Hand-over after the customer visit. The customer supplies drive components to builders of automated guided vehicles and mobile robots. They want a drive wheel module: a powered wheel as one unit, bolted under a chassis. Two of them, left and right, steer the vehicle by their difference in speed. Builders have little width under the vehicle and want no drive assembly work of their own.

What they need:
- 1,000 modules a year.
- 48 V, 400 W. At the wheel: 21 N m continuous, 42 N m peak, 150 rpm, both ways.
- Wheel 120 mm in diameter, carrying 150 kg. The loaded wheel may skid sideways with 1,000 N at the floor.
- At most 145 mm long along the axle, and 5.5 kg.
- Play at the wheel no more than 15 arcmin, for docking.
- Level indoor floors, 0 to 40 °C, dust and washing spray: IP65. No black marks on painted concrete.
- A worn wheel must come off on the vehicle without opening the drive.

What it must fit:
- Chassis plate, underside 96.5 mm above the floor. Four M6 threads, 84 mm apart across the axle and 17 mm along it, reached from below. Two 8 mm dowels, 60 mm apart across the axle, on the pattern's middle line. The plate ends 17.5 mm outboard of that line; anything taller must stay beyond its edge.
- The vehicle's servo drive, through M12 connectors: L-coded with four poles and earth for power, A-coded with 12 poles for signals. The drive gives 5 V and reads RS-422 position signals and a winding temperature sensor.

We are a maker of geared drives, with our own turning, milling, gear cutting, grinding and assembly. Regular suppliers do castings, forgings, extrusions, sheet metal, plastics, rubber, heat treatment, coatings and electronics.

The designer's answer:

I start with forces. On a 60 mm wheel radius, 21 N m pulls 350 N and 42 N m pulls 700 N. The 150 kg presses up with 1,470 N. The sideways skid is the hard case: 1,000 N at the floor, 60 mm below the axle, adds a 60 N m tilting moment. At 150 rpm the wheel runs 0.94 m/s.

**Getting it all into 145 mm**

A motor inside the wheel with no gears would be shortest. With an air gap of 42 mm radius and 40 mm length, 21 N m needs 21 / (2π × 0.042² × 0.04) = 47 kPa of shear. A compact motor of this class gives about half that continuously, so I need gears.

Motor, reducer and wheel in a row are too long: 71 mm of motor, a 7 mm wall, 40.5 mm of ring gear and a 45 mm wheel make 163.5 mm. So the reducer goes inside the wheel, and the motor is sunk 28 mm into the mounting housing. That gives 131 mm. Wheel bearings placed beside the gears would add their 22 mm and break the limit again, so they go round the ring gear.

**Twenty to one in one ring**

A 400 W servo of 60 mm frame turns at 3,000 rpm, so the ratio is 20. One planetary stage cannot do it: with a 72-tooth ring the sun would have fewer than four teeth. I take two stages in one fixed ring of 72 teeth, module 0.7. Sun 18 with planets 27 gives 5:1; sun 24 with planets 24 gives 4:1. Both accept three evenly spaced planets.

At 42 N m the second sun carries 10.5 N m at 8.4 mm radius, or 417 N per planet. On a 14 mm face that is 417 / (14 × 0.7 × 0.34) = 125 MPa at the tooth root by Lewis, before dynamic factors. The first stage carries 111 N per planet and needs only 8 mm. Suns and planets are 16MnCr5, hobbed, case-hardened and ground on their bores or seats.

Each planet runs on needles over a hardened 6 mm pin. A second-stage pin carries 833 N, 7.6 mm from its carrier. As a bare cantilever it sees about 300 MPa, which a 60 HRC pin bears. A cheek ring ties the free ends together and stops on three posts, which set 0.2 mm of end play. Cheek and carrier are reamed together and stay a marked pair. The first carrier has no bearing; its own planets centre it at one end and the second sun's mesh at the other, and a bronze pin limits its end float.

**Two bearings, 12 mm apart**

The bearings are 60 × 78 × 10 mm, centred at 54 and 66 mm from the housing's motor face; the tread's middle is at 61.5. The wheel load alone puts 919 N on the outer one. In a skid, the tilting moment over 12 mm raises that to about 5.9 kN. That is the price of the short module, against a static rating of about 11 kN. The outer rings turn under the load, so they are pressed into the hub; the inner rings slide on the ring gear. A shim, ground shorter than the spacer beside it, lets the M60 × 1 locknut take out the play.

The ring gear is therefore both gear and axle. It is 42CrMo4, turned, broached right through, skin-hardened on teeth and seal track, then ground on its seats. Behind the tooth roots 3.9 mm of wall remains under the bearings. Eight M4 screws hold it to the housing. If a skid pulls the wheel outward, the joint tips about the housing's top edge, 95.5 mm above the floor: 1,470 N × 26.5 mm + 1,000 N × 95.5 mm = 134 N m, about 600 N on the worst screw.

The housing is C45, milled from a block. Steel suits it because the motor's M5 screws have only 5 mm of thread and the ring screws' heads bear on 2.8 mm. Its ears take the chassis screws from below. In the skid, the inboard pair pulls about 2.3 kN per screw.

**A wheel that comes off alone**

The output carrier closes the hub and keeps the grease in. Two M3 screws hold it there, so the wheel core can come off by its own eight M4 screws with the gears still shut. The core is turned steel. The tread is tan TPU rather than black rubber, injected onto the primed core and turned true. A rib with 24 notches backs up the bond: 42 N m at 51 mm radius is 34 N per notch, or 1.3 MPa.

**Motor, heat and cables**

I buy stator and rotor as a frameless set and make the frame round them, which keeps the motor short. Rated torque is 1.28 N m at 11.2 A. The drive limits the peak to 2.4 N m, at 21 A. The body is an aluminium extrusion, because its screw channels and corner reliefs run full length; flange and end shield are turned from aluminium bar. I estimate 39 W of copper loss, which leaves through flange, housing and chassis. A thermistor lets the drive lower the current from 130 °C.

A magnet on the shaft's tail faces a sensor on a small board, which sends the RS-422 signals. M12 plugs are 46 mm long and on the tail would break the length limit, so two short cables leave a moulded side cover through a silicone bush and turn outward. Nothing electric rotates.

Lip seals close the hub and the motor shaft. O-rings sit on every spigot, and a flat gasket lies under the side cover.

**Putting it together**

The ring gear is screwed on from inside the motor pocket. The loaded hub slides over it and the locknut goes on. The first stage and then the output carrier with the second stage go in from the wheel side, and the gears are greased through a plugged hole. The motor follows, with its first sun pressed in. A 14.2 mm hole in the housing wall guides the 14.0 mm sun to within 0.1 mm of the axis before it meets the planets. The wheel goes on last, with a cap over the grease plug. For service the motor comes out by four screws, driven along its corner reliefs.

**Check against the brief**

- Volume, 1,000 a year: processes chosen for it; not costed.
- 48 V, 150 rpm both ways: met, 3,000 / 20. 400 W: the bought motor's rating, 1.28 N m × 314 rad/s = 402 W; whether it holds that continuously is part of the 40 °C test below.
- 21 and 42 N m: to be tested. They need 82% efficiency from 25.6 N m and 88% from 48 N m.
- 120 mm wheel: met.
- 150 kg and the 1,000 N skid: the screws hold, with 600 N on an M4 and 2.3 kN on an M6 against about 4 and 9 kN of preload in class 8.8. How far 5.9 kN ovals the gear tube's 3.9 mm wall must be worked out before release. Bearing life, the 5.9 kN peak and tread heating are to be tested.
- Length: met, 131 mm. Mass: met, 5 kg.
- Play: to be tested on every module. With 0.03 mm per mesh and an average needle play of 0.008 mm I expect 9.8 arcmin. With planets bored to the usual G6 the needles would have up to 0.025 mm, and if all tolerances fell the wrong way the wheel would reach about 18 and miss 15. Matching parts alone cannot lower the average, so the planets' bores are ground 0.007 mm smaller and then matched to measured pins and needle cages, which holds needle play to 0.01 mm: 0.015 × (1/16.8 + 1/63) = 0.0011 rad, or 3.9 arcmin less, leaves about 14.
- IP65, floor marking, and continuous torque at 40 °C: to be tested. Full rating needs a metal chassis to take the heat.
- Wheel change without opening the drive: met.
- Chassis: met, with 6.6 mm holes at 84 × 17 mm, dowel holes 60 mm apart and pads 96.5 mm above the floor. Everything taller starts at the plate's edge: the fixed ring gear's collar with no gap, so the plate must not be oversize there, and the turning hub 3 mm further out.
- M12 connectors, RS-422 and temperature sensor: met as interfaces. The power plug is rated 16 A, enough for 11.2 A continuous; its heating at the 21 A peak is to be tested.

I accept one more weak spot: the marked carrier pairs, and the planets matched to their pins, cannot be mixed in service. Two others stay open. The housing is only 1.4 mm thick at the pocket's lower corners; I still have to calculate the stress there in a skid, and round the corners more if it is too high. There is no brake, so a vehicle for ramps needs its own parking brake, and on a level floor one that loses its 48 V rolls on and can hit someone. The two plugs have only one pole free, too few for a brake in the module, so the manual demands a spring-applied brake on every vehicle, one that grips without current. The customer has yet to agree to that; if they don't, the module needs its own brake and another pole.

design.py (build123d, millimetres) builds the pieces and their assembly, and ends with product, the parts list, where each made piece names the folder of its shop programs. Its other words: bodies: what moves as one, the first standing still; joins: how the copies of a body hold; joints: a tree, each at 0 in the pose drawn; couples: gears, screws, belts and cables; cables: drawn only; order: each copy with the way it comes from, and how far; show: about six seconds of the product at work; stands: false if it is held, hung or bolted down; mounted: what a wall, door or bench holds; planet: wheels on a carrier; part_of: the larger machine; in_place: wound, tied or threaded where it sits; carries: the load of its use; yearly: how many are made in a year; spec: the ratings, loads, sizes and flows of such a product; drives: what moves each axis; tools: tool points with their payload; tolerances: datums, sizes and fits that matter, by piece. Part 1 of 2:

FILE: design.py
"""Coaxial drive wheel module: 48 V 400 W servo motor, 20:1 planetary hub, 120 mm polyurethane wheel.

The axle lies along x; x = 0 is the housing's motor face. Round pieces are built about their own z, from their motor end.
A list of turned steps is (diameter, z where the step ends, chamfer of its open edges or (first, last)).
"""

import math

from build123d import *


# ---- Wheel
WHEEL_D, TREAD_W, TREAD_X = 120, 40, 41.5
TREAD_LEAN, SHOULDER_R = 2.5, 2
AXLE_Z = WHEEL_D / 2
CORE_D, CORE_X = 100, 39
CORE_L = TREAD_W + 2 * (TREAD_X - CORE_X)
HUB_D, HUB_X, HUB_L = 95, 38, 36.5
KEY_W, KEY_DEPTH, KEY_SPAN = 4, 0.6, 27  # two grooves key the tread to its core sideways
RIB_D, RIB_W, RIB_NOTCHES, RIB_NOTCH_D, RIB_NOTCH_DEPTH = 104, 14, 24, 6.35, 1.9  # the tread fills the rib's notches, which bear 42 N m at 1.3 MPa without the bond
WHEEL_PCD, WHEEL_SCREWS = 86, 8
CROWN_D, OUTER_X, LID_T = 76, 88, 3.5  # the output carrier closes the hub
LID_SCREW_ANGLES, LID_DOWEL_ANGLE = (22.5, 202.5), 112.5
CAP_D, CAP_H, CAP_WALL, CAP_GRIP, CAP_BEAD = 24, 4, 1.6, 0.4, 0.5
PRY_W, PRY_L, PRY_DEPTH, PRY_ANGLE = 4, 3, 1.5, 60  # a blade gets behind the cap here
GREASE_AT, GREASE_SINK_D, GREASE_SINK, GREASE_RING = (-6, 0), 8.5, 2, (4.2, 8, 1)  # the plug's head seats on a copper ring

# ---- Housing
HOUSING_L, HOUSING_W, BODY_D = 35, 100, 85
PAD_H, EAR_H, EAR_R = 36.5, 13, 3.5
STEP_W, STEP_DEPTH = 40, 1
FIX_SPAN, FIX_PITCH, FIX_D, SLOT_D = 84, 17, 6.6, 12  # M6 from below, into the chassis
LOCATE_SPAN, LOCATE_D, LOCATE_DEPTH = 60, 8, 4  # ISO 2338 dowels of the chassis
POCKET, POCKET_R, POCKET_DEPTH = 61, 5, 28
RING_PCD, RING_ANGLES, RING_DOWEL_ANGLE = 61, (30, 60, 120, 150, 210, 240, 300, 330), 90
RING_SPIGOT_D, RING_SINK, PILOT_DEPTH, SEAL_ROOM_D = 54, 4.2, 3.3, 29  # a wall closes the gear room
SHAFT_WAY_D, SHAFT_WAY_LEAD = 14.2, 1  # the wall's hole centres the first sun within 0.1 before it meets the planets

# ---- Fits, holes and seals
SLIP, WHEEL_SLIP, PRESS, TIGHT = 0.05, 0.06, 0.02, 0.03
JOURNAL_FIT, SLIDING_FIT, SEAL_GRIP = 0.01, 0.02, 0.2  # m5 under turning inner rings, g6 under standing ones, and a lip seal's oversize
CENTRING, PIN_POSITION = 0.02, 0.02  # the play of the two spigots that centre the gears, and the zone for the planets' pins
SHRINK = 0.1  # a JS7 seat on a js7 stator: the aluminium body still grips at 110 C, its limit
SPIGOT_L = 3
CORD, GROOVE_W, GROOVE_DEPTH, GROOVE_LAND = 1, 1.3, 0.75, 1.1  # O-rings squeezed by a quarter
CLEAR = {2.5: 2.7, 3: 3.4, 4: 4.5, 5: 5.5}
PITCH = {2.5: 0.45, 3: 0.5, 4: 0.7, 5: 0.8, 60: 1}
M4_SINK_D, M4_HEAD_H, M4_THREAD, M4_DRILLED = 7.5, 4, 8.5, 10
M3_THREAD, M3_DRILLED, M3_SINK_D = 6, 7.2, 6.8
DOWEL_D, DOWEL_L, DOWEL_IN, DOWEL_DRILLED = 3, 8, 4.8, 5.4

# ---- Output bearings: ISO 15 size 6812, and a DIN 3760 lip seal
MAIN_BEARING, MAIN_X, SPACER_L = (60, 78, 10), 49, 2
HUB_SEAL, HUB_SEAL_X = (70, 85, 8), 39.5
MAIN_SEAT, HUB_BORE = MAIN_BEARING[0] - SLIDING_FIT, MAIN_BEARING[1] - TIGHT  # the outer rings turn under the load, so they are the tight ones
SHIM_D, SHIM_FLOAT = 66, 0.3  # the spacer's bore keeps the shim within reach of the spindle's lead-in
COLLAR_L, HUB_MOUTH_D = 3.5, 86.5
NUT_X = MAIN_X + 2 * MAIN_BEARING[2] + SPACER_L
NUT_D, NUT_L, NUT_SLOTS, NUT_SLOT_W, NUT_SLOT_DEPTH, NUT_SLOT_L = 70, 4.5, 4, 6, 2, 2.3
RING_L = NUT_X + NUT_L - HOUSING_L

# ---- Gears: (1 + 72 / 18) x (1 + 72 / 24) = 20
MODULE, PRESSURE_ANGLE, THINNING = 0.7, 20, 0.015
RING_TEETH, RING_TIP_D = 72, 49.4
SUN1_TEETH, PLANET1_TEETH, PLANET1_W = 18, 27, 8
SUN2_TEETH, PLANET2_TEETH, PLANET2_W = 24, 24, 14
RATIO1, RATIO2 = 1 + RING_TEETH / SUN1_TEETH, 1 + RING_TEETH / SUN2_TEETH
ORBIT1, ORBIT2 = MODULE * (SUN1_TEETH + PLANET1_TEETH) / 2, MODULE * (SUN2_TEETH + PLANET2_TEETH) / 2
PLANET_ANGLES = (0, 120, 240)
PIN_D, PIN1_L, PIN2_L, PIN_SUNK = 6, 17, 26, 0.1  # pressed home in blind holes, the pins end under the cheek's face
NEEDLES1, NEEDLES2, RACE_FIT = (PIN_D, 9, 8), (PIN_D, 10, 13), 0.003  # races 0.007 under G6, matched to measured h5 pins and cages, leave the needles 0.006 to 0.01 of play
WASHER_D, WASHER_T, END_PLAY, RUN_GAP = 12, 0.5, 0.1, 0.5
CHEEK_T, CHEEK1_D, CHEEK1_BORE, CHEEK2_D, CHEEK2_BORE = 3, 44, 17, 46, 22
CARRIER_T, BAY1_W, BAY2_W = 5.8, 21.5, 20
SIDE = WASHER_T + END_PLAY
POST1_L, POST2_L = PLANET1_W + 2 * SIDE, PLANET2_W + 2 * SIDE  # each cheek stops on three posts between the planets' bays, which set the end play
OUTPUT_X = NUT_X + NUT_L + RUN_GAP
PLANET2_X = OUTPUT_X - SIDE - PLANET2_W
CHEEK2_X = PLANET2_X - SIDE - CHEEK_T
CARRIER_X = CHEEK2_X - RUN_GAP - CARRIER_T
PLANET1_X = CARRIER_X - SIDE - PLANET1_W
CHEEK1_X = PLANET1_X - SIDE - CHEEK_T
PIN1_DEPTH, PIN2_DEPTH = PIN1_L + PIN_SUNK - CHEEK_T - POST1_L, PIN2_L + PIN_SUNK - CHEEK_T - POST2_L
SUN1_X, SUN1_W, STEM_D, STEM_L, KNURL_L = PLANET1_X - 0.5, PLANET1_W + 0.5, 8, 12, 4  # the stem's ground end centres, its knurl drives
SUN2_L, SUN2_TURN = PLANET2_X + PLANET2_W - CARRIER_X, 180 / SUN2_TEETH
SPLINE_D, SPLINE_BORE, SPLINE_L, SPLINE_GRIP, CARRIER_HUB_D = 17, 15.6, 9, 0.01, 21  # the second sun's teeth run on, cut down, as a spline that is tight on tips and flanks
THRUST_D, THRUST_PLAY = 5, 0.25  # at each end of the pin that keeps the first carrier off its neighbours
THRUST_HEAD_D, THRUST_SINK = 7, 1.5  # its head seats in the second sun
THRUST_X = SUN1_X + SUN1_W + THRUST_PLAY
THRUST_L = OUTPUT_X - THRUST_PLAY - THRUST_X

# ---- Motor frame: 60 mm servo flange, 50 h7 pilot, four M5 on a 70 circle
FRAME, RELIEF, RELIEF_R, LOBE_R = 60, 10.5, 6, 2.5
PILOT_D, MOTOR_PCD, FLANGE_T, FLANGE_R = 50, 70, 7, POCKET_R  # the flange clears its pocket all round, and the pilot alone centres the motor
SEAL_BOSS_D, SEAL_BOSS_L = 28, 3.5
REAR_X, COVER_L, SHIELD_T, COVER_EDGE = -43, 19, 4.5, 0.5
SHIELD_X = REAR_X + COVER_L
BODY_X, FLANGE_X = SHIELD_X + SHIELD_T, POCKET_DEPTH - FLANGE_T
BODY_L = FLANGE_X - BODY_X
LOBE_PCD, COVER_ANGLE, TIE_ANGLE = 62, 32, 58
SEAT_R, SEAT_DEPTH, NOTCH_R, NOTCH_DEPTH = 4, 2.8, 3.5, 5
FLUTE_W, FLUTE_DEPTH, FLUTE_HEIGHTS = 1.2, 0.8, (-16.2, -14.1, 14.1, 16.2)
ROOM_D, COVER_FLOOR, FRONT_SPIGOT_D = 46, 2, 55
WINDOW_L, WINDOW_W, WINDOW_R = 11, 13, 3.5  # the inner plugs pass through it
LOCK_WASHER = (3.2, 5.5, 0.45)

# ---- Motor inside: 12 slots, 10 poles
# 1.28 N m is 23 kPa in the air gap, and 146 ampere-turns in a coil side of 22 mm2: 11 A/mm2 and 39 W hot, at 60% fill.
STATOR_D, STATOR_BORE, YOKE_T, STACK_L, STACK_X = 56, 33, 2.6, 34, BODY_X + SPIGOT_L + 0.2
SLOTS, TOOTH_W, SHOE_T, SLOT_MOUTH = 12, 4.6, 1, 1.5
COIL_R, COIL_H, COIL_GAP, END_TURN, TURN_ROOM_D = STATOR_BORE / 2 + SHOE_T, 7, 0.4, 3.5, 51.8
STAR_D, STAR_BORE, STAR_T = 47, 29, 1.6
STAR_X = STACK_X - END_TURN - STAR_T
THERMISTOR_D, THERMISTOR_L = 1.6, 5
ROTOR_D, ROTOR_BORE, POLES, POLE_T, POLE_ARC, SLEEVE_T = 32, 16, 10, 2.5, 31, 0.2
FRONT_BEARING, FRONT_X = (15, 28, 7), 22  # ISO 15 size 6902
REAR_BEARING, REAR_BEARING_X = (10, 22, 6), -28  # ISO 15 size 6900
SHAFT_SEAL = (14, 22, 4)
TRACK_L, NOSE_D = SHAFT_SEAL[2] + 1, 13.5  # past the seal's track the shaft steps down, and runs clear in the wall's hole
WAVE_SEAT_D, WAVE_GAP, ROTOR_FLOAT = 20, 1.5, 0.5  # a shoulder round the wave spring stops the rear bearing, with the magnet still 0.8 from its sensor
SHAFT_X = REAR_BEARING_X - 0.5
SHAFT_L = SUN1_X - SHAFT_X

# ---- Encoder
MAGNET_D, MAGNET_T, HOLDER_HEX, HOLDER_L, STUB_L = 6, 2.5, 8, 4.5, 7
SENSOR_H, SENSOR_GAP = 1.2, 1.3
HOLDER_X = SHAFT_X - HOLDER_L
BOARD_X = HOLDER_X - SENSOR_GAP - SENSOR_H
BOARD_D, BOARD_T, BOARD_FLAT, BOARD_TURN, BOSS_D, BOARD_SPAN = 32, 1.6, 13, 45, 32, 26
BOARD_THREAD, BOARD_DRILLED, BOARD_ROOM_W, BOARD_ROOM_DEPTH = 5.2, 6.6, 20, 2.4
HEADER_L, HEADER_H, HEADER_PITCH, HEADER_SIDES, HEADER_DEPTH, PLUG_BACK = 6.1, 2, 1.5, 5.25, 5, 1.2  # Molex Pico-Lock 1.5
SIGNAL_POLES, SIGNAL_MOUTH, THERMISTOR_MOUTH = 12, 4.5, 14.5  # one header faces inward on top, the other outward underneath
DETENT_R = 0.5  # a plug's two bumps click into its header

# ---- Wiring under the rear cover
LEAD_D, CORE_WIRE_D = 1.7, 0.6
LEAD_R, LEAD_ANGLE, LEAD_PITCH, LEAD_SLOT = 17.8, -20, 2.6, (5.8, 12.2, 1.7)  # the phase socket passes through the end shield's slot
GROMMET_X, GROMMET_RIM, GROMMET_GRIP = REAR_BEARING_X + REAR_BEARING[2], 0.8, 0.3
PHASE_W, PHASE_T, PHASE_PITCH, PHASE_PIN_D = 11.5, 5.2, 3.5, 2  # Amass MR30
PHASE_SHELL_L, PHASE_BODY_L, PHASE_NOSE_L, PHASE_CUP_L, PHASE_WALL = 9, 4, 6, 3, 0.6
PHASE_FLAT, PHASE_LEDGE, PHASE_ANGLE = 13.5, 2, BOARD_TURN + 180  # its seat on the end shield's boss
EARTH_R, EARTH_ANGLE, LUG_TURN, LUG_T, LUG_L, LUG_BARREL = 19.3, 165, -105, 0.8, 9, 3
LOOP_R, POWER_BEND, SIGNAL_BEND = 20.2, 6.5, 4  # the service loop round the boss

# ---- Terminal cover
TERMINAL_X, TERMINAL_L, TERMINAL_W, TERMINAL_TOP, TERMINAL_R = -33.5, 17, 29, 41.5, 1
TERMINAL_RISE, TERMINAL_SPAN, WELL_D, WELL_MOUTH, WELL_R = 1.5, 22, 8, 6, 0.8  # it sits above the axle, clear of the tie screw's notch
SEAL_LAND_Y = 8.5  # two opposite corners are solid, so either way round the gasket is backed beside the cover screw's seat
TERMINAL_WALL, WELL_WALL, WELL_FLOOR, DRAFT = 1.5, 1.2, 2.2, 1
GASKET_T, GASKET_SET = 1, 0.8
LIMITER_D, LIMITER_BORE, LIMITER_HOLE = 4, 3.2, 4.1  # the screws clamp these sleeves, which set the gasket's squeeze
TERMINAL_Y = FRAME / 2 + GASKET_SET
TERMINAL_H = TERMINAL_TOP - TERMINAL_Y

# ---- Two pigtails leave the terminal cover's wheel-side wall, and turn outward clear of the housing
BUSH_W, BUSH_H, BUSH_WAIST, BUSH_FLANGE, BUSH_LAP, BUSH_GRIP = 14, 8.2, 1.7, 1.1, 1.3, 0.4
POWER_D, SIGNAL_D, CABLE_SPAN, CABLE_H = 5.6, 4.8, 6, 4.3
PIGTAIL_R, PIGTAIL_TURN, PIGTAIL_RUN, POWER_TILT, SIGNAL_TILT = 18, 70, 10, 15, -5
M12_D, M12_L, M12_TAIL, M12_NUT, M12_THREAD, M12_BORE = 16, 46, 10, 8, 8, 9  # IEC 61076-2

# ---- Turned steps
SHOULDER_Z = MAIN_X - HOUSING_L
RING_OUTSIDE = [(BODY_D, COLLAR_L, 0.2), (HUB_SEAL[0] + 1.4, COLLAR_L + 0.7, (0, 0.7)), (HUB_SEAL[0], SHOULDER_Z - 0.5, 1), (66, SHOULDER_Z, (0, 0.5)),
                (MAIN_SEAT + 0.5, SHOULDER_Z + 0.25, (0, 0.25)), (MAIN_SEAT, RING_L, 0.6)]
RING_INSIDE = [(RING_SPIGOT_D, SPIGOT_L + 0.5, 0.5), (RING_TIP_D, RING_L, (0, 0.8))]
RING_RELIEF = (MAIN_BEARING[0] - 1.5, NUT_X - HOUSING_L - 1.3, 1.85)
HUB_OUTSIDE = [(HUB_D - WHEEL_SLIP, HUB_L, 0.5)]
HUB_INSIDE = [(HUB_MOUTH_D, 1.2, 0.2), (HUB_SEAL[1], HUB_SEAL_X + HUB_SEAL[2] - HUB_X, 0.5), (74, MAIN_X - HUB_X, 0.2), (HUB_BORE, HUB_L, 0.6)]
SPACER_OUTSIDE, SPACER_INSIDE = [(MAIN_BEARING[1] - 0.1, SPACER_L, (0.3, 0))], [(SHIM_D + 2 * SHIM_FLOAT, SPACER_L, 0)]
SHIM_OUTSIDE, SHIM_INSIDE = [(SHIM_D, SPACER_L, (0.3, 0))], [(MAIN_BEARING[0] + 0.1, SPACER_L, (0.6, 0))]
NUT_OUTSIDE, NUT_INSIDE = [(65, 0.5, 0), (NUT_D, NUT_L, 0.3)], [(MAIN_BEARING[0], NUT_L, 0)]
LID_Z, OUTPUT_L = HUB_X + HUB_L - NUT_X, OUTER_X - NUT_X
OUTPUT_OUTSIDE = [(HUB_BORE - CENTRING, LID_Z, 0.4), (HUB_D - 0.4, LID_Z + LID_T, 0.4), (CROWN_D, OUTPUT_L, 1)]
OUTPUT_INSIDE = [(73, OUTPUT_X - NUT_X, 0.2), (0, OUTPUT_L - CAP_H, 0), (CAP_D, OUTPUT_L, 0.4)]
CAP_GROOVE = (CAP_D + 2 * CAP_BEAD + 0.2, OUTPUT_L - CAP_H + 0.2, GROOVE_W)
RIB_Z = (CORE_L - RIB_W) / 2
CORE_OUTSIDE = [(CORE_D, RIB_Z, (0.8, 0)), (RIB_D, RIB_Z + RIB_W, 0.4), (CORE_D, CORE_L, (0, 1))]
CORE_INSIDE = [(HUB_D, NUT_X + LID_Z + LID_T - CORE_X, 0.5), (CROWN_D + 0.4, CORE_L, 0.3)]
CORE_KEYS = [(CORE_D - 2 * KEY_DEPTH, (CORE_L - KEY_W + k * KEY_SPAN) / 2, KEY_W) for k in (-1, 1)]
SUN1_OUTSIDE = [(STEM_D + PRESS, STEM_L, 0.5), (MODULE * (SUN1_TEETH + 2), STEM_L + SUN1_W, (0, 0.6))]
SUN2_OUTSIDE = [(SPLINE_D + TIGHT, SPLINE_L, (0.5, 0)), (MODULE * (SUN2_TEETH + 2), SUN2_L, (0, 0.4))]
SUN2_INSIDE = [(THRUST_D, SUN2_L - THRUST_SINK, 0.3), (THRUST_HEAD_D + 0.2, SUN2_L, (0, 0.7))]
PLANET1_OUTSIDE, PLANET1_INSIDE = [(MODULE * (PLANET1_TEETH + 2), PLANET1_W, 0.3)], [(NEEDLES1[1] + RACE_FIT, PLANET1_W, 0.3)]
PLANET2_OUTSIDE, PLANET2_INSIDE = [(MODULE * (PLANET2_TEETH + 2), PLANET2_W, 0.3)], [(NEEDLES2[1] + RACE_FIT, PLANET2_W, 0.3)]
CARRIER_OUTSIDE, CARRIER_INSIDE = [(CHEEK1_D, CARRIER_T, 0.3), (CARRIER_HUB_D, SPLINE_L, 0.3)], [(SPLINE_BORE, SPLINE_L, 0.3)]
CHEEK1_OUTSIDE, CHEEK1_INSIDE = [(CHEEK1_D, CHEEK_T + POST1_L, 0.3)], [(CHEEK1_BORE, CHEEK_T + POST1_L, (0.3, 0))]
CHEEK2_OUTSIDE, CHEEK2_INSIDE = [(CHEEK2_D, CHEEK_T + POST2_L, 0.3)], [(CHEEK2_BORE, CHEEK_T + POST2_L, (0.3, 0))]
THRUST_OUTSIDE = [(THRUST_D - SLIP, CARRIER_X + SUN2_INSIDE[0][1] - THRUST_X, 0.5), (THRUST_HEAD_D, THRUST_L, (0, 0.3))]
FLANGE_BAR, SHIELD_BAR = 3.25 * IN, 2.875 * IN  # stock bars, milled down to the frame
FLANGE_Z0, PILOT_END = FLANGE_X - SPIGOT_L, FLANGE_T + 2 * SPIGOT_L
FLANGE_L, FRONT_SEAT = PILOT_END + SEAL_BOSS_L, FRONT_X + FRONT_BEARING[2] - FLANGE_Z0
SHAFT_SEAL_X = FLANGE_Z0 + FLANGE_L - SHAFT_SEAL[2]
FLANGE_OUTSIDE = [(FRONT_SPIGOT_D - SLIP, SPIGOT_L, 0.4), (FLANGE_BAR, SPIGOT_L + FLANGE_T, 0), (PILOT_D - PRESS, PILOT_END, 0.4), (SEAL_BOSS_D, FLANGE_L, 0.4)]
FLANGE_INSIDE = [(TURN_ROOM_D, FRONT_X - FLANGE_Z0, 0), (FRONT_BEARING[1], FRONT_SEAT, 0.4), (24.5, FRONT_SEAT + 0.5, 0), (18, SHAFT_SEAL_X - FLANGE_Z0, 0), (SHAFT_SEAL[1], FLANGE_L, 0.4)]
BODY_INSIDE = [(STATOR_D, STACK_X - BODY_X, (0.5, 0)), (STATOR_D - SHRINK, STACK_X + STACK_L - BODY_X, 0), (FRONT_SPIGOT_D, BODY_L, (0, 0.5))]
SHIELD_Z, SHIELD_L = SHIELD_X - BOARD_X, BODY_X + SPIGOT_L - BOARD_X
REAR_SEAT = REAR_BEARING_X - BOARD_X
SHIELD_OUTSIDE = [(BOSS_D, SHIELD_Z - SPIGOT_L, 0.3), (ROOM_D - SLIP, SHIELD_Z, 0.4), (SHIELD_BAR, SHIELD_Z + SHIELD_T, 0), (STATOR_D - SLIP, SHIELD_L, 0.4)]
SHIELD_INSIDE = [(16, REAR_SEAT - WAVE_GAP, 0), (WAVE_SEAT_D, REAR_SEAT - ROTOR_FLOAT, 0), (REAR_BEARING[1], REAR_SEAT + REAR_BEARING[2], 0.4), (TURN_ROOM_D, SHIELD_L, 0)]
SHAFT_OUTSIDE = [(REAR_BEARING[0] + JOURNAL_FIT, REAR_BEARING_X + REAR_BEARING[2] - SHAFT_X, 0.4), (13, STACK_X - 1 - SHAFT_X, 0.2), (ROTOR_BORE + TIGHT, STACK_X + STACK_L - SHAFT_X, 0.5),
                 (18.5, FRONT_X - SHAFT_X, 0.2), (FRONT_BEARING[0] + JOURNAL_FIT, FRONT_X + FRONT_BEARING[2] - SHAFT_X, 0.5), (SHAFT_SEAL[0], SHAFT_SEAL_X + TRACK_L - SHAFT_X, 0.25), (NOSE_D, SHAFT_L, 0.8)]
HOLDER_OUTSIDE = [(9, HOLDER_L, 0.3), (4, HOLDER_L + STUB_L, 0.5)]
HOLDER_INSIDE = [(MAGNET_D + 0.1, MAGNET_T, 0), (0, HOLDER_L + STUB_L, 0)]
HOLDER_RELIEF = (3, HOLDER_L, 1.6)


def groove(seat_d, tip_z, way):
    """An O-ring groove (root diameter, z, width) behind the tip of a spigot that points toward way."""
    return seat_d - 2 * GROOVE_DEPTH, tip_z - way * (GROOVE_LAND + GROOVE_W / 2) - GROOVE_W / 2, GROOVE_W


HOUSING_GROOVE = groove(RING_SPIGOT_D, HOUSING_L + SPIGOT_L, 1)
OUTPUT_GROOVE = groove(MAIN_BEARING[1], 0, -1)
FLANGE_GROOVES = [groove(FRONT_SPIGOT_D, 0, -1), groove(PILOT_D, PILOT_END, 1)]
SHIELD_GROOVES = [groove(ROOM_D, SHIELD_Z - SPIGOT_L, -1), groove(STATOR_D, SHIELD_L, 1)]


def polar(radius, angle):
    return radius * math.cos(math.radians(angle)), radius * math.sin(math.radians(angle))


def around(pcd, first, count):
    return [polar(pcd / 2, first + k * 360 / count) for k in range(count)]


# ---- Hole patterns
RING_HOLES = [polar(RING_PCD / 2, a) for a in RING_ANGLES]
RING_DOWEL = polar(RING_PCD / 2, RING_DOWEL_ANGLE)
MOTOR_HOLES = around(MOTOR_PCD, 45, 4)
COVER_HOLES, TIE_HOLES = around(LOBE_PCD, COVER_ANGLE, 4), around(LOBE_PCD, TIE_ANGLE, 4)
WHEEL_HOLES = around(WHEEL_PCD, 0, WHEEL_SCREWS)
LID_HOLES = [polar(WHEEL_PCD / 2, a) for a in LID_SCREW_ANGLES]
LID_DOWEL = polar(WHEEL_PCD / 2, LID_DOWEL_ANGLE)
PINS1, PINS2 = [polar(ORBIT1, a) for a in PLANET_ANGLES], [polar(ORBIT2, a) for a in PLANET_ANGLES]
BOARD_HOLES, BOARD_SEATS = around(BOARD_SPAN, 90, 2), around(BOARD_SPAN, BOARD_TURN + 90, 2)
EARTH_HOLE = polar(EARTH_R, EARTH_ANGLE)
RIB_HOLES = around(RIB_D - 2 * RIB_NOTCH_DEPTH + RIB_NOTCH_D, 0, RIB_NOTCHES)
LEAD_HOLES = [(0, (k - 1.5) * LEAD_PITCH) for k in range(4)]
FIX_HOLES = [(i * FIX_SPAN / 2, (HOUSING_L + j * FIX_PITCH) / 2) for i in (-1, 1) for j in (-1, 1)]
LOCATE_HOLES = [(i * LOCATE_SPAN / 2, HOUSING_L / 2) for i in (-1, 1)]
TERMINAL_HOLES = around(TERMINAL_SPAN, 90, 2)
UP = (Align.CENTER, Align.CENTER, Align.MIN)
DOWN = (Align.CENTER, Align.CENTER, Align.MAX)


# ---- Sketches
def flank(steps, way):
    """The (radius, z) corners of turned steps, with their chamfers; way is 1 outside and -1 in a bore."""
    corners, z0 = [], 0
    for k, (d, z1, edge) in enumerate(steps):
        first, last = edge if isinstance(edge, tuple) else (edge, edge)
        if k > 0:
            first = min(first, max(way * (d - steps[k - 1][0]) / 2, 0))
        if k < len(steps) - 1:
            last = min(last, max(way * (d - steps[k + 1][0]) / 2, 0))
        corners += [(d / 2 - way * first, z0), (d / 2, z0 + first)] if first else [(d / 2, z0)]
        corners += [(d / 2, z1 - last), (d / 2 - way * last, z1)] if last else [(d / 2, z1)]
        z0 = z1
    return [p for p, before in zip(corners, [(-1, -1), *corners]) if math.dist(p, before) > 1e-6]


def half_section(outside, inside=None, grooves=()):
    """Half the section of a turned piece, to be revolved about z."""
    with BuildSketch(Plane.XZ, mode=Mode.PRIVATE) as section:
        Polygon(*flank(outside, 1), *flank(inside or [(0, outside[-1][1], 0)], -1)[::-1], align=None)
        for root_d, z, width in grooves:
            with Locations((root_d / 2, z)):
                Rectangle(2, width, align=Align.MIN, mode=Mode.SUBTRACT)
    return section.sketch


def tooth_flank(teeth, root_r, tip_r, thinning, count):
    """Points (radius, half angle) up the involute flank of a tooth."""
    pitch_r = MODULE * teeth / 2
    base_r = pitch_r * math.cos(math.radians(PRESSURE_ANGLE))
    involute = lambda r: math.sqrt((r / base_r) ** 2 - 1) - math.acos(base_r / r)
    at_base = (math.pi * MODULE / 2 - thinning) / (2 * pitch_r) + involute(pitch_r)
    start = max(root_r, base_r)
    radii = [start + (tip_r - start) * (k / (count - 1)) ** 1.3 for k in range(count)]
    return [(r, math.degrees(at_base - involute(r))) for r in radii]


def toothed(teeth, root_r, tip_r, thinning, first=0):
    """The outline of involute teeth, one of which points at the angle first."""
    points, pitch = tooth_flank(teeth, root_r, tip_r, thinning, 3), 360 / teeth
    (foot_r, foot), tip = points[0], points[-1][1]
    with BuildSketch(mode=Mode.PRIVATE) as outline:
        with BuildLine():
            for a in (first + k * pitch for k in range(teeth)):
                for side in (-1, 1):
                    ThreePointArc(*(polar(r, a + side * half) for r, half in points))
                    if foot_r > root_r:
                        Line(polar(root_r, a + side * foot), polar(foot_r, a + side * foot))
                Line(polar(tip_r, a - tip), polar(tip_r, a + tip))
                Line(polar(root_r, a + foot), polar(root_r, a + pitch - foot))
        make_face()
    return outline.sketch


def tooth_gaps(teeth, first=0):
    """What the hob takes out of a gear blank."""
    pitch_r = MODULE * teeth / 2
    outline = toothed(teeth, pitch_r - 1.25 * MODULE, pitch_r + MODULE + 0.05, THINNING, first)
    with BuildSketch(mode=Mode.PRIVATE) as gaps:
        Circle(pitch_r + 3 * MODULE)
        add(outline, mode=Mode.SUBTRACT)
    return gaps.sketch


RING_GAPS = (RING_TEETH, RING_TIP_D / 2, MODULE * (RING_TEETH / 2 + 1.25), -THINNING)
SPLINE_GAPS = (SUN2_TEETH, SPLINE_BORE / 2, SPLINE_D / 2, THINNING + SPLINE_GRIP)


def housing_outline():
    """Round below, with a square ear on each side above."""
    with BuildSketch(mode=Mode.PRIVATE) as outline:
        Circle(BODY_D / 2)
        with Locations((0, PAD_H)):
            Rectangle(BODY_D, BODY_D, align=(Align.CENTER, Align.MIN), mode=Mode.SUBTRACT)
            Rectangle(HOUSING_W, PAD_H - EAR_H, align=(Align.CENTER, Align.MAX))
        fillet([v for v in outline.vertices() if abs(v.Y - EAR_H) < 0.01 and abs(v.X) < BODY_D / 2], EAR_R)
    return outline.sketch


def frame_outline():
    """The motor's square, with its corners relieved for the flange screws."""
    with BuildSketch(mode=Mode.PRIVATE) as outline:
        Rectangle(FRAME, FRAME)
        with GridLocations(FRAME, FRAME, 2, 2):
            RectangleRounded(2 * RELIEF, 2 * RELIEF, RELIEF_R, mode=Mode.SUBTRACT)
        fillet([v for v in outline.vertices() if max(abs(v.X), abs(v.Y)) > FRAME / 2 - 0.01], LOBE_R)
    return outline.sketch


def body_outline():
    """The extruded section: the frame with eight screw channels, and two pairs of flutes on one side."""
    frame = frame_outline()
    with BuildSketch(mode=Mode.PRIVATE) as outline:
        add(frame)
        with Locations(*COVER_HOLES, *TIE_HOLES):
            Circle(CLEAR[3] / 2, mode=Mode.SUBTRACT)
        with Locations(*[(-FRAME / 2, h) for h in FLUTE_HEIGHTS]):
            Rectangle(2 * FLUTE_DEPTH, FLUTE_W, mode=Mode.SUBTRACT)
    return outline.sketch


def lobe_notches(angle, radius):
    """Room for a screw head in every other lobe of the frame, open to both its sides."""
    x, y = polar(LOBE_PCD / 2, angle)
    size = 2 * radius + 6
    with BuildSketch(mode=Mode.PRIVATE) as notches:
        with PolarLocations(0, 4):
            with Locations((x - radius, y - radius)):
                RectangleRounded(size, size, radius, align=Align.MIN)
    return notches.sketch


def tapped(places, d, thread, drilled):
    """Blind tapped holes at places that face out of the piece."""
    with Locations(*places):
        Cylinder(d / 2, thread, align=DOWN, mode=Mode.SUBTRACT)
        Cylinder((d - PITCH[d]) / 2, drilled, align=DOWN, mode=Mode.SUBTRACT)


def reamed(places, d, depth, drilled=None):
    """Reamed holes with a lead-in, at places that face out of the piece."""
    with Locations(*places):
        Cylinder(d / 2, depth, align=DOWN, mode=Mode.SUBTRACT)
        Cone(d / 2, d / 2 + 0.3, 0.3, align=DOWN, mode=Mode.SUBTRACT)
        if drilled:
            Cylinder(d / 2 - 0.1, drilled, align=DOWN, mode=Mode.SUBTRACT)


def on_top(points, z):
    return [Location((x, y, z)) for x, y in points]


def underneath(points, z):
    return [Location((x, y, z), (180, 0, 0)) for x, y in points]


# ---- Housing and reducer
def make_housing():
    outline = housing_outline()
    spigot = half_section([(RING_SPIGOT_D - CENTRING, HOUSING_L + SPIGOT_L, (0, 0.4))], None, [HOUSING_GROOVE])
    with BuildPart() as housing:
        extrude(outline, amount=HOUSING_L, dir=(0, 0, 1))
        revolve(spigot, Axis.Z)
        with BuildSketch():
            with Locations((0, PAD_H)):
                Trapezoid(STEP_W + 2 * STEP_DEPTH, STEP_DEPTH, 45, rotation=180, align=(Align.CENTER, Align.MIN))
        extrude(amount=HOUSING_L, mode=Mode.SUBTRACT)
        with BuildSketch():
            RectangleRounded(POCKET, POCKET, POCKET_R)
        extrude(amount=POCKET_DEPTH, mode=Mode.SUBTRACT)
        Hole(SHAFT_WAY_D / 2)
        Cylinder(SEAL_ROOM_D / 2, HOUSING_L, align=UP, mode=Mode.SUBTRACT)
        with Locations((0, 0, HOUSING_L)):
            Cone(SHAFT_WAY_D / 2 + SHAFT_WAY_LEAD, SHAFT_WAY_D / 2, SHAFT_WAY_LEAD, align=UP, mode=Mode.SUBTRACT)
        with Locations(*underneath([(0, 0)], POCKET_DEPTH)):
            Cylinder(PILOT_D / 2, PILOT_DEPTH, align=DOWN, mode=Mode.SUBTRACT)
            Cone(PILOT_D / 2, PILOT_D / 2 + 0.5, 0.5, align=DOWN, mode=Mode.SUBTRACT)
        with Locations(*underneath(RING_HOLES, POCKET_DEPTH)):
            Cylinder(M4_SINK_D / 2, RING_SINK, align=DOWN, mode=Mode.SUBTRACT)
            Cylinder(CLEAR[4] / 2, HOUSING_L - POCKET_DEPTH, align=DOWN, mode=Mode.SUBTRACT)
        with Locations(*underneath(MOTOR_HOLES, POCKET_DEPTH)):
            Cylinder(5 / 2, HOUSING_L - POCKET_DEPTH, align=DOWN, mode=Mode.SUBTRACT)
        reamed(on_top([RING_DOWEL], HOUSING_L), DOWEL_D - PRESS, DOWEL_IN, DOWEL_DRILLED)
        with Locations(*[Location((x, EAR_H, z), (-90, 0, 0)) for x, z in FIX_HOLES]):
            Cylinder(FIX_D / 2, PAD_H, align=UP, mode=Mode.SUBTRACT)
            Cylinder(SLOT_D / 2, BODY_D, align=DOWN, mode=Mode.SUBTRACT)
        reamed([Location((x, PAD_H, z), (-90, 0, 0)) for x, z in LOCATE_HOLES], LOCATE_D, LOCATE_DEPTH)
    return housing.part


def make_ring_gear():
    blank, gaps = half_section(RING_OUTSIDE, RING_INSIDE, [RING_RELIEF]), toothed(*RING_GAPS)
    with BuildPart() as ring:
        revolve(blank, Axis.Z)
        extrude(gaps, amount=RING_L, dir=(0, 0, 1), mode=Mode.SUBTRACT)
        tapped(underneath(RING_HOLES, 0), 4, M4_THREAD, M4_DRILLED)
        with Locations(*underneath([RING_DOWEL], 0)):
            Cylinder((DOWEL_D + 0.1) / 2, DOWEL_IN, align=DOWN, mode=Mode.SUBTRACT)
    return ring.part


def make_hub():
    section = half_section(HUB_OUTSIDE, HUB_INSIDE)
    with BuildPart() as hub:
        revolve(section, Axis.Z)
        tapped(on_top(WHEEL_HOLES, HUB_L), 4, M4_THREAD, M4_DRILLED)
        tapped(on_top(LID_HOLES, HUB_L), 3, M3_THREAD, M3_DRILLED)
        reamed(on_top([LID_DOWEL], HUB_L), DOWEL_D - PRESS, DOWEL_IN, DOWEL_DRILLED)
    return hub.part


def plain_turned(outside, inside=None):
    section = half_section(outside, inside)
    with BuildPart() as piece:
        revolve(section, Axis.Z)
    return piece.part


def make_bearing_spacer():
    return plain_turned(SPACER_OUTSIDE, SPACER_INSIDE)


def make_preload_shim():
    return plain_turned(SHIM_OUTSIDE, SHIM_INSIDE)


def make_thrust_pin():
    return plain_turned(THRUST_OUTSIDE)


def make_locknut():
    section = half_section(NUT_OUTSIDE, NUT_INSIDE)
    with BuildPart() as nut:
        revolve(section, Axis.Z)
        with BuildSketch(Plane.XY.offset(NUT_L)):
            with PolarLocations(NUT_D / 2 - NUT_SLOT_DEPTH, NUT_SLOTS):
                RectangleRounded(2 * NUT_SLOT_W, NUT_SLOT_W, 1.6, align=(Align.MIN, Align.CENTER))
        extrude(amount=-NUT_SLOT_L, mode=Mode.SUBTRACT)
    return nut.part


def make_output_carrier():
    section = half_section(OUTPUT_OUTSIDE, OUTPUT_INSIDE, [OUTPUT_GROOVE])
    with BuildPart() as carrier:
        revolve(section, Axis.Z)
        with Locations((0, 0, CAP_GROOVE[1])):
            Cylinder(CAP_GROOVE[0] / 2, CAP_GROOVE[2], align=UP, mode=Mode.SUBTRACT)
        reamed(underneath(PINS2, OUTPUT_X - NUT_X), PIN_D - TIGHT, PIN2_DEPTH - 0.5, PIN2_DEPTH)
        with Locations(*on_top(WHEEL_HOLES, LID_Z + LID_T)):
            Hole(CLEAR[4] / 2)
        with Locations(*on_top(LID_HOLES, LID_Z + LID_T)):
            CounterSinkHole(CLEAR[3] / 2, M3_SINK_D / 2, counter_sink_angle=90)
        with Locations(LID_DOWEL):
            Hole((DOWEL_D + 0.1) / 2)
        with Locations((*GREASE_AT, OUTPUT_L - CAP_H)):
            CounterBoreHole(4 / 2, GREASE_SINK_D / 2, GREASE_SINK)
        with BuildSketch(Plane.XY.offset(OUTPUT_L)):
            with PolarLocations(CAP_D / 2, 1, PRY_ANGLE):
                SlotOverall(2 * PRY_L, PRY_W)
        extrude(amount=-PRY_DEPTH, mode=Mode.SUBTRACT)
    return carrier.part


def make_wheel_core():
    section = half_section(CORE_OUTSIDE, CORE_INSIDE, CORE_KEYS)
    with BuildPart() as core:
        revolve(section, Axis.Z)
        with Locations(*RIB_HOLES):
            Hole(RIB_NOTCH_D / 2)
        with Locations(*on_top(WHEEL_HOLES, CORE_L)):
            CounterBoreHole(CLEAR[4] / 2, M4_SINK_D / 2, M4_HEAD_H)
    return core.part


def make_tread():
    core = Pos(0, 0, CORE_X - TREAD_X) * make_wheel_core()
    with BuildPart() as tread:
        with BuildSketch(Plane.XZ) as section:
            Polygon((CORE_D / 2, 0), (WHEEL_D / 2, TREAD_LEAN), (WHEEL_D / 2, TREAD_W - TREAD_LEAN), (CORE_D / 2, TREAD_W), align=None)
            fillet(section.vertices().group_by(Axis.X)[-1], SHOULDER_R)
            with Locations(*[(root_d / 2, z + CORE_X - TREAD_X) for root_d, z, _ in CORE_KEYS]):
                Rectangle(KEY_DEPTH, KEY_W, align=Align.MIN)
        revolve(axis=Axis.Z)
        add(core, mode=Mode.SUBTRACT)
    return tread.part


CAP_OUTSIDE = [(CAP_D + 2 * CAP_BEAD, 1.5, (0.7, 0.3)), (CAP_D + CAP_GRIP, CAP_H, 0)]
CAP_INSIDE = [(CAP_D - 2 * CAP_WALL, CAP_H - CAP_WALL, 0), (0, CAP_H, 0)]


def make_centre_cap():
    return plain_turned(CAP_OUTSIDE, CAP_INSIDE)


def hobbed(outside, inside, teeth, start=0):
    blank, gaps = half_section(outside, inside), tooth_gaps(teeth)
    with BuildPart() as gear:
        revolve(blank, Axis.Z)
        extrude(Pos(0, 0, start) * gaps, amount=outside[-1][1], dir=(0, 0, 1), mode=Mode.SUBTRACT)
    return gear.part


def make_first_sun():
    return hobbed(SUN1_OUTSIDE, None, SUN1_TEETH, STEM_L)  # the knurl is drawn plain


def make_second_sun():
    return hobbed(SUN2_OUTSIDE, SUN2_INSIDE, SUN2_TEETH)


def make_first_planet():
    return hobbed(PLANET1_OUTSIDE, PLANET1_INSIDE, PLANET1_TEETH)


def make_second_planet():
    return hobbed(PLANET2_OUTSIDE, PLANET2_INSIDE, PLANET2_TEETH)


def make_first_carrier():
    section, spline = half_section(CARRIER_OUTSIDE, CARRIER_INSIDE), toothed(*SPLINE_GAPS, SUN2_TURN)
    with BuildPart() as carrier:
        revolve(section, Axis.Z)
        extrude(spline, amount=SPLINE_L, dir=(0, 0, 1), mode=Mode.SUBTRACT)
        reamed(underneath(PINS1, 0), PIN_D - TIGHT, PIN1_DEPTH - 0.5, PIN1_DEPTH)
    return carrier.part


def cheek(outside, inside, pins, bay_w):
    """A ring for the pins' free ends; three bays for the planets leave three posts on it."""
    section, (d, length, _) = half_section(outside, inside), outside[0]
    with BuildPart() as ring:
        revolve(section, Axis.Z)
        with BuildSketch(Plane.XY.offset(CHEEK_T)):
            with PolarLocations(0, len(pins)):
                Rectangle(d, bay_w, align=(Align.MIN, Align.CENTER))
        extrude(amount=length, mode=Mode.SUBTRACT)
        reamed(on_top(pins, CHEEK_T), PIN_D - TIGHT, CHEEK_T)
    return ring.part


def make_first_cheek():
    return cheek(CHEEK1_OUTSIDE, CHEEK1_INSIDE, PINS1, BAY1_W)


def make_second_cheek():
    return cheek(CHEEK2_OUTSIDE, CHEEK2_INSIDE, PINS2, BAY2_W)


# ---- Motor frame
def make_motor_flange():
    section = half_section(FLANGE_OUTSIDE, FLANGE_INSIDE, FLANGE_GROOVES)
    with BuildPart() as flange:
        revolve(section, Axis.Z)
        with BuildSketch():
            RectangleRounded(FRAME, FRAME, FLANGE_R)
        extrude(amount=FLANGE_L, mode=Mode.INTERSECT)
        with Locations(*MOTOR_HOLES):
            Hole(CLEAR[5] / 2)
        with Locations(*TIE_HOLES):
            Hole(3 / 2)
    return flange.part


def make_motor_body():
    outline, bore = body_outline(), half_section([(FRAME * 2, BODY_L, 0)], BODY_INSIDE)
    with BuildPart() as body:
        extrude(outline, amount=BODY_L, dir=(0, 0, 1))
        revolve(bore, Axis.Z, mode=Mode.INTERSECT)
    return body.part


def make_end_shield():
    section, outline = half_section(SHIELD_OUTSIDE, SHIELD_INSIDE, SHIELD_GROOVES), frame_outline()
    with BuildPart() as shield:
        revolve(section, Axis.Z)
        extrude(outline, amount=SHIELD_L, dir=(0, 0, 1), mode=Mode.INTERSECT)
        with Locations(*TIE_HOLES):
            Hole(CLEAR[3] / 2)
        with Locations(*COVER_HOLES, EARTH_HOLE):
            Hole(3 / 2)
        Box(BOSS_D + 2, BOARD_ROOM_W, BOARD_ROOM_DEPTH, rotation=(0, 0, BOARD_TURN), align=UP, mode=Mode.SUBTRACT)
        tapped(underneath(BOARD_SEATS, 0), 2.5, BOARD_THREAD, BOARD_DRILLED)
        with BuildSketch():
            with PolarLocations(PHASE_FLAT, 1, PHASE_ANGLE):
                Rectangle(PHASE_T, BOSS_D, align=(Align.MIN, Align.CENTER))
        extrude(amount=SHIELD_Z - SPIGOT_L - PHASE_LEDGE, mode=Mode.SUBTRACT)
        with BuildSketch():
            with PolarLocations(LEAD_R, 1, LEAD_ANGLE):
                RectangleRounded(*LEAD_SLOT)
        extrude(amount=SHIELD_L, mode=Mode.SUBTRACT)
    return shield.part


def make_lead_grommet():
    """Lines the end shield's slot; its rim lies between the shield and the connection ring. The fourth hole takes the thermistor's leads."""
    width, length, radius = LEAD_SLOT
    with BuildPart() as grommet:
        with BuildSketch():
            RectangleRounded(width + GROMMET_GRIP, length + GROMMET_GRIP, radius + GROMMET_GRIP / 2)
        extrude(amount=GROMMET_X - (SHIELD_X - SPIGOT_L), taper=DRAFT)
        with BuildSketch():
            RectangleRounded(width + 2 * GROMMET_RIM, length + 2 * GROMMET_RIM, radius + GROMMET_RIM)
        extrude(amount=GROMMET_X - STAR_X)
        with Locations(*LEAD_HOLES):
            Hole((LEAD_D + 0.1) / 2)
    return grommet.part


def make_rear_cover():
    outline, seats, notches = frame_outline(), lobe_notches(COVER_ANGLE, SEAT_R), lobe_notches(TIE_ANGLE, NOTCH_R)
    room = half_section([(FRAME * 2, COVER_L, 0)], [(0, COVER_FLOOR, 0), (ROOM_D, COVER_L, 0.5)])
    side = Plane((FRAME / 2, TERMINAL_RISE, TERMINAL_X - REAR_X), x_dir=(0, 0, -1), z_dir=(1, 0, 0))
    with BuildPart() as cover:
        extrude(outline, amount=COVER_L, dir=(0, 0, 1))
        chamfer(cover.edges().group_by(Axis.Z)[0], COVER_EDGE)
        revolve(room, Axis.Z, mode=Mode.INTERSECT)
        extrude(seats, amount=SEAT_DEPTH, dir=(0, 0, 1), mode=Mode.SUBTRACT)
        extrude(Pos(0, 0, COVER_L) * notches, amount=NOTCH_DEPTH, dir=(0, 0, -1), mode=Mode.SUBTRACT)
        with Locations(*COVER_HOLES):
            Hole(CLEAR[3] / 2)
        with BuildSketch(side):
            RectangleRounded(WINDOW_L, WINDOW_W, WINDOW_R)
        extrude(amount=-FRAME / 4, mode=Mode.SUBTRACT)
        tapped([side.location * Location(p) for p in TERMINAL_HOLES], 3, M3_THREAD, M3_DRILLED)
    return cover.part


def terminal_outside():
    """The terminal cover's skin, with its two screw wells; the cables' wall lies toward +x."""
    rim_r = WELL_D / 2 + (TERMINAL_H - WELL_FLOOR - WELL_R) * math.tan(math.radians(DRAFT))
    with BuildPart(mode=Mode.PRIVATE) as blend:
        Cylinder(rim_r + WELL_R, WELL_R, align=UP)
        Torus(rim_r + WELL_R, WELL_R, mode=Mode.SUBTRACT)
    with BuildPart(mode=Mode.PRIVATE) as skin:
        with BuildSketch():
            RectangleRounded(TERMINAL_L, TERMINAL_W, TERMINAL_R + 0.5)
        extrude(amount=TERMINAL_H, taper=DRAFT)
        fillet(skin.edges().group_by(Axis.Z)[-1], TERMINAL_R)
        with Locations(*on_top(TERMINAL_HOLES, WELL_FLOOR)):
            Cone(WELL_D / 2, WELL_D / 2 + TERMINAL_H * math.tan(math.radians(DRAFT)), TERMINAL_H, align=UP, mode=Mode.SUBTRACT)
        with Locations(*on_top(TERMINAL_HOLES, TERMINAL_H - WELL_R)):
            add(blend.part, mode=Mode.SUBTRACT)
        with BuildSketch(Plane.XY.offset(WELL_FLOOR)):
            with GridLocations(1, TERMINAL_W, 1, 2):
                Rectangle(WELL_MOUTH, WELL_D / 2)
        extrude(amount=TERMINAL_H, taper=-DRAFT, mode=Mode.SUBTRACT)
    return skin.part


def make_terminal_cover():
    skin, slope = terminal_outside(), math.tan(math.radians(DRAFT))
    with BuildPart(mode=Mode.PRIVATE) as room:
        with BuildSketch():
            Rectangle(TERMINAL_L - 2 * TERMINAL_WALL, TERMINAL_W - 2 * TERMINAL_WALL)
        extrude(amount=TERMINAL_H - TERMINAL_WALL, taper=DRAFT)
        with Locations(*TERMINAL_HOLES):
            Cone(WELL_D / 2 + WELL_WALL, WELL_D / 2 + WELL_WALL + TERMINAL_H * slope, TERMINAL_H, align=UP, mode=Mode.SUBTRACT)
        with BuildSketch():
            with PolarLocations(SEAL_LAND_Y, 2, 90):
                Rectangle(TERMINAL_W, TERMINAL_L, align=(Align.MIN, Align.MAX))
        extrude(amount=TERMINAL_H, taper=-DRAFT, mode=Mode.SUBTRACT)
        fillet(room.edges().filter_by(lambda e: e.center().Z > 0.1), 0.5)
    with BuildPart() as cover:
        add(skin)
        add(room.part, mode=Mode.SUBTRACT)
        with BuildSketch():
            with Locations((TERMINAL_L / 2, 0)):
                Rectangle(2 * TERMINAL_WALL + 1, BUSH_W)
        extrude(amount=BUSH_H, taper=DRAFT, mode=Mode.SUBTRACT)
        with Locations(*TERMINAL_HOLES):
            Hole(LIMITER_HOLE / 2)
    return cover.part


BUSH_HOLES = [(-CABLE_SPAN / 2, POWER_D), (CABLE_SPAN / 2, SIGNAL_D)]


def make_cable_bush():
    """Bonded onto both jackets, it seals them and takes their pull. Its waist is squeezed in the terminal cover's wall; the origin is at the foot of the wall's outer face."""
    foot = (Align.MIN, Align.CENTER, Align.MIN)
    with BuildPart() as bush:
        with Locations((-BUSH_WAIST, 0, 0)):
            Box(BUSH_WAIST, BUSH_W + BUSH_GRIP, BUSH_H + BUSH_GRIP, align=foot)
        with Locations((0, 0, 0), (-BUSH_WAIST - BUSH_FLANGE, 0, 0)):
            Box(BUSH_FLANGE, BUSH_W + 2 * BUSH_LAP, TERMINAL_H - TERMINAL_WALL, align=foot)
        fillet(bush.edges().filter_by(Axis.X).group_by(Axis.Z)[-1], TERMINAL_R)
        with BuildSketch(Plane.YZ):
            for y, d in BUSH_HOLES:
                with Locations((y, CABLE_H)):
                    Circle(d / 2)
        extrude(amount=TERMINAL_L / 2, both=True, mode=Mode.SUBTRACT)
    return bush.part


def make_gasket():
    with BuildPart() as gasket:
        with BuildSketch():
            RectangleRounded(TERMINAL_L, TERMINAL_W, TERMINAL_R + 0.5)
            RectangleRounded(WINDOW_L, WINDOW_W, WINDOW_R, mode=Mode.SUBTRACT)
            with Locations(*TERMINAL_HOLES):
                Circle(LIMITER_HOLE / 2, mode=Mode.SUBTRACT)
        extrude(amount=GASKET_T)
    return gasket.part


# ---- Shaft and encoder
def make_motor_shaft():
    section = half_section(SHAFT_OUTSIDE)
    with BuildPart() as shaft:
        revolve(section, Axis.Z)
        tapped(underneath([(0, 0)], 0), 4, M4_THREAD, M4_DRILLED)
        reamed(on_top([(0, 0)], SHAFT_L), STEM_D, STEM_L + 0.5, STEM_L + 1.5)
    return shaft.part


def make_magnet_holder():
    section = half_section(HOLDER_OUTSIDE, HOLDER_INSIDE, [HOLDER_RELIEF])
    with BuildPart() as holder:
        revolve(section, Axis.Z)
        with BuildSketch():
            RegularPolygon(HOLDER_HEX / 2, 6, major_radius=False)
        extrude(amount=HOLDER_L + STUB_L, mode=Mode.INTERSECT)
    return holder.part


def make_encoder_board():
    with BuildPart() as board:
        Cylinder(BOARD_D / 2, BOARD_T, align=UP)
        split(bisect_by=Plane.YZ.offset(-BOARD_FLAT))
        with Locations(*BOARD_HOLES):
            Hole(CLEAR[2.5] / 2)
    return board.part

# ---- Bought: frameless motor
def make_stator():
    with BuildPart() as stator:
        Cylinder(STATOR_D / 2, STACK_L, align=UP)
        chamfer(stator.edges().filter_by(GeomType.CIRCLE), 0.3)
        Hole(STATOR_BORE / 2)
        with BuildSketch():
            Circle(STATOR_D / 2 - YOKE_T)
            Circle(STATOR_BORE / 2 + SHOE_T, mode=Mode.SUBTRACT)
            with PolarLocations(0, SLOTS):
                Rectangle(STATOR_D, TOOTH_W, align=(Align.MIN, Align.CENTER), mode=Mode.SUBTRACT)
            with PolarLocations(STATOR_BORE / 2 + SHOE_T / 2, SLOTS, 180 / SLOTS):
                Rectangle(2 * SHOE_T, SLOT_MOUTH)
        extrude(amount=STACK_L, mode=Mode.SUBTRACT)
    return stator.part


def make_coil():
    """It widens outward, and fills its half of both slots."""
    with BuildPart() as coil:
        for r in (COIL_R, COIL_R + COIL_H):
            with BuildSketch(Plane.YZ.offset(r)):
                with Locations((0, STACK_L / 2)):
                    RectangleRounded(2 * r * math.tan(math.pi / SLOTS) - COIL_GAP, STACK_L + 2 * END_TURN, END_TURN)
        loft()
        Box(STATOR_D, TOOTH_W, STACK_L, align=UP, mode=Mode.SUBTRACT)
    return coil.part


def make_thermistor():
    """Potted between two coils' end turns."""
    return plain_turned([(THERMISTOR_D, THERMISTOR_L, 0.3)])


def make_connection_ring():
    return plain_turned([(STAR_D, STAR_T, 0)], [(STAR_BORE, STAR_T, 0)])


POLE_R = ROTOR_D / 2 - SLEEVE_T - POLE_T


def pole_section():
    with BuildSketch(mode=Mode.PRIVATE) as pole:
        Circle(POLE_R + POLE_T)
        Circle(POLE_R, mode=Mode.SUBTRACT)
        Polygon((0, 0), polar(ROTOR_D, -POLE_ARC / 2), polar(ROTOR_D, POLE_ARC / 2), align=None, mode=Mode.INTERSECT)
    return pole.sketch


def make_rotor():
    pole = pole_section()
    with BuildPart() as rotor:
        with BuildSketch():
            Circle(POLE_R + 0.8)
            Circle(ROTOR_BORE / 2, mode=Mode.SUBTRACT)
            with PolarLocations(0, POLES):
                add(pole, mode=Mode.SUBTRACT)
        extrude(amount=STACK_L)
        chamfer(rotor.edges().filter_by(GeomType.CIRCLE).filter_by(lambda e: e.radius < ROTOR_BORE / 2 + 0.1), 0.4)
    return rotor.part


def make_rotor_magnet():
    pole = pole_section()
    with BuildPart() as magnet:
        extrude(pole, amount=STACK_L, dir=(0, 0, 1))
    return magnet.part


def make_rotor_sleeve():
    return plain_turned([(ROTOR_D, STACK_L, 0)], [(ROTOR_D - 2 * SLEEVE_T, STACK_L, 0)])


# ---- Bought: bearings and seals
def ball_track(bore, outside, width):
    """The radii of a ball bearing's row and of its balls, and the row's height."""
    return (bore + outside) / 4, 0.14 * (outside - bore), width / 2


def inner_ring(bore, outside, width):
    section = half_section([(bore + 0.32 * (outside - bore), width, 0)], [(bore, width, 0.3)])
    row_r, ball_r, z = ball_track(bore, outside, width)
    with BuildPart() as ring:
        revolve(section, Axis.Z)
        with Locations((0, 0, z)):
            Torus(row_r, ball_r + 0.02, mode=Mode.SUBTRACT)
    return ring.part


def outer_ring(bore, outside, width):
    # The seals and the row of balls are drawn as part of the outer ring
    race_d, shield_d = outside - 0.3 * (outside - bore), bore + 0.32 * (outside - bore) + 0.1
    section = half_section([(outside, width, 0.3)], [(race_d, 0.3, 0), (shield_d, width - 0.3, 0), (race_d, width, 0)])
    row_r, ball_r, z = ball_track(bore, outside, width)
    with BuildPart() as ring:
        revolve(section, Axis.Z)
        with Locations((0, 0, z)):
            Torus(row_r, ball_r)
    return ring.part


def needle_cage(bore, outside, width):
    return plain_turned([(outside + RACE_FIT, width, 0.2)], [(bore + RACE_FIT, width, 0.2)])  # drawn as the room of its needles, lying in the race


def lip_seal(bore, outside, width):
    """Closed toward z = 0; the lip faces the grease."""
    r, wall, rim = bore / 2, (outside - bore) / 8, (outside + SEAL_GRIP) / 2
    with BuildPart() as seal:
        with BuildSketch(Plane.XZ):
            Polygon((r + wall / 2, 0), (rim, 0), (rim, width - 0.4), (rim - 0.4, width), (rim - wall, width), (rim - wall, wall),
                    (r + 1.5 * wall, wall), (r + 1.5 * wall, 0.85 * width), (r + wall / 2, 0.85 * width), (r - 0.15, 0.65 * width), (r + wall / 2, 0.35 * width), align=None)
        revolve(axis=Axis.Z)
    return seal.part


def o_ring(bore):
    with BuildPart() as ring:
        Torus((bore + CORD) / 2, CORD / 2)
    return ring.part


def washer(bore, outside, thickness):
    return plain_turned([(outside, thickness, 0)], [(bore, thickness, 0)])


def make_wave_spring():
    return washer(16.4, WAVE_SEAT_D - 0.2, WAVE_GAP)  # drawn as the room of its three waves


# ---- Bought: screws, pins and plugs
def cap_screw(d, length):
    """ISO 4762."""
    head_d, key = {3: (5.5, 2.5), 4: (7, 3), 5: (8.5, 4)}[d]
    with BuildPart() as screw:
        Cylinder(head_d / 2, d, align=UP)
        Cylinder(d / 2, length, align=DOWN)
        chamfer(screw.edges().group_by(Axis.Z)[-1], d / 12)
        chamfer(screw.edges().group_by(Axis.Z)[0], d * 0.12)
        with BuildSketch(Plane.XY.offset(d)):
            RegularPolygon(key / 2, 6, major_radius=False)
        extrude(amount=-0.55 * d, mode=Mode.SUBTRACT)
    return screw.part


def pan_screw(d, length):
    """ISO 7045."""
    head_d, head_h = {2.5: (5, 2.1), 3: (5.6, 2.4)}[d]
    with BuildPart() as screw:
        Cylinder(head_d / 2, head_h, align=UP)
        Cylinder(d / 2, length, align=DOWN)
        fillet(screw.edges().group_by(Axis.Z)[-1], 0.55 * head_h)
        chamfer(screw.edges().group_by(Axis.Z)[0], d * 0.12)
        with BuildSketch(Plane.XY.offset(head_h)):
            Rectangle(d, d / 4)
            Rectangle(d / 4, d)
        extrude(amount=-0.55 * head_h, mode=Mode.SUBTRACT)
    return screw.part


def make_lid_screw():
    """ISO 10642 M3 x 8."""
    with BuildPart() as screw:
        Cone(1.5, 3.36, 1.86, align=DOWN)
        Cylinder(1.5, 8, align=DOWN)
        chamfer(screw.edges().group_by(Axis.Z)[0], 0.3)
        with BuildSketch():
            RegularPolygon(1, 6, major_radius=False)
        extrude(amount=-1.3, mode=Mode.SUBTRACT)
    return screw.part


def make_grease_plug():
    """ISO 7380 M4 x 6."""
    with BuildPart() as screw:
        with BuildSketch(Plane.XZ):
            with BuildLine():
                Polyline((1.55, 2.2), (0, 2.2), (0, -6), (1.5, -6), (2, -5.5), (2, 0), (3.8, 0), (3.8, 0.3))
                RadiusArc((3.8, 0.3), (1.55, 2.2), -4)
            make_face()
        revolve(axis=Axis.Z)
        with BuildSketch(Plane.XY.offset(2.2)):
            RegularPolygon(1.25, 6, major_radius=False)
        extrude(amount=-1.3, mode=Mode.SUBTRACT)
    return screw.part


def pin(d, length):
    return plain_turned([(d, length, d / 10)])


def make_encoder_magnet():
    return plain_turned([(MAGNET_D, MAGNET_T, 0.15)])


def header_cavity(poles):
    """The room that a plug's nose fills: the mouth is at x = 0 and faces +x."""
    width = (poles - 1) * HEADER_PITCH + HEADER_SIDES / 2
    with BuildSketch(Plane.XY.offset(0.3), mode=Mode.PRIVATE) as cavity:
        Rectangle(HEADER_DEPTH, width, align=(Align.MAX, Align.CENTER))
        with Locations((-HEADER_DEPTH / 2, 0)), GridLocations(1, width - 0.7, 1, 2):
            Circle(DETENT_R)
    return cavity.sketch


def board_header(poles):
    cavity = header_cavity(poles)
    with BuildPart() as header:
        Box(HEADER_L, (poles - 1) * HEADER_PITCH + HEADER_SIDES, HEADER_H, align=(Align.MAX, Align.CENTER, Align.MIN))
        extrude(cavity, amount=HEADER_H - 0.6, dir=(0, 0, 1), mode=Mode.SUBTRACT)
    return header.part


def board_plug(poles):
    nose = header_cavity(poles)
    with BuildPart() as plug:
        extrude(nose, amount=HEADER_H - 0.6, dir=(0, 0, 1))
        with Locations((0, 0, 0.1)):
            Box(PLUG_BACK, (poles + 1) * HEADER_PITCH + 0.5, HEADER_H - 0.1, align=(Align.MIN, Align.CENTER, Align.MIN))
    return plug.part


def phase_nose(play):
    """The section that the two halves of the phase connector share, with its key."""
    with BuildSketch(mode=Mode.PRIVATE) as nose:
        RectangleRounded(PHASE_W - 2 * PHASE_WALL - play, PHASE_T - 2 * PHASE_WALL - play, 1)
        with Locations((PHASE_PITCH / 2, PHASE_T / 2)):
            Rectangle(0.8 + play, PHASE_T / 2 + play, mode=Mode.SUBTRACT)
    return nose.sketch
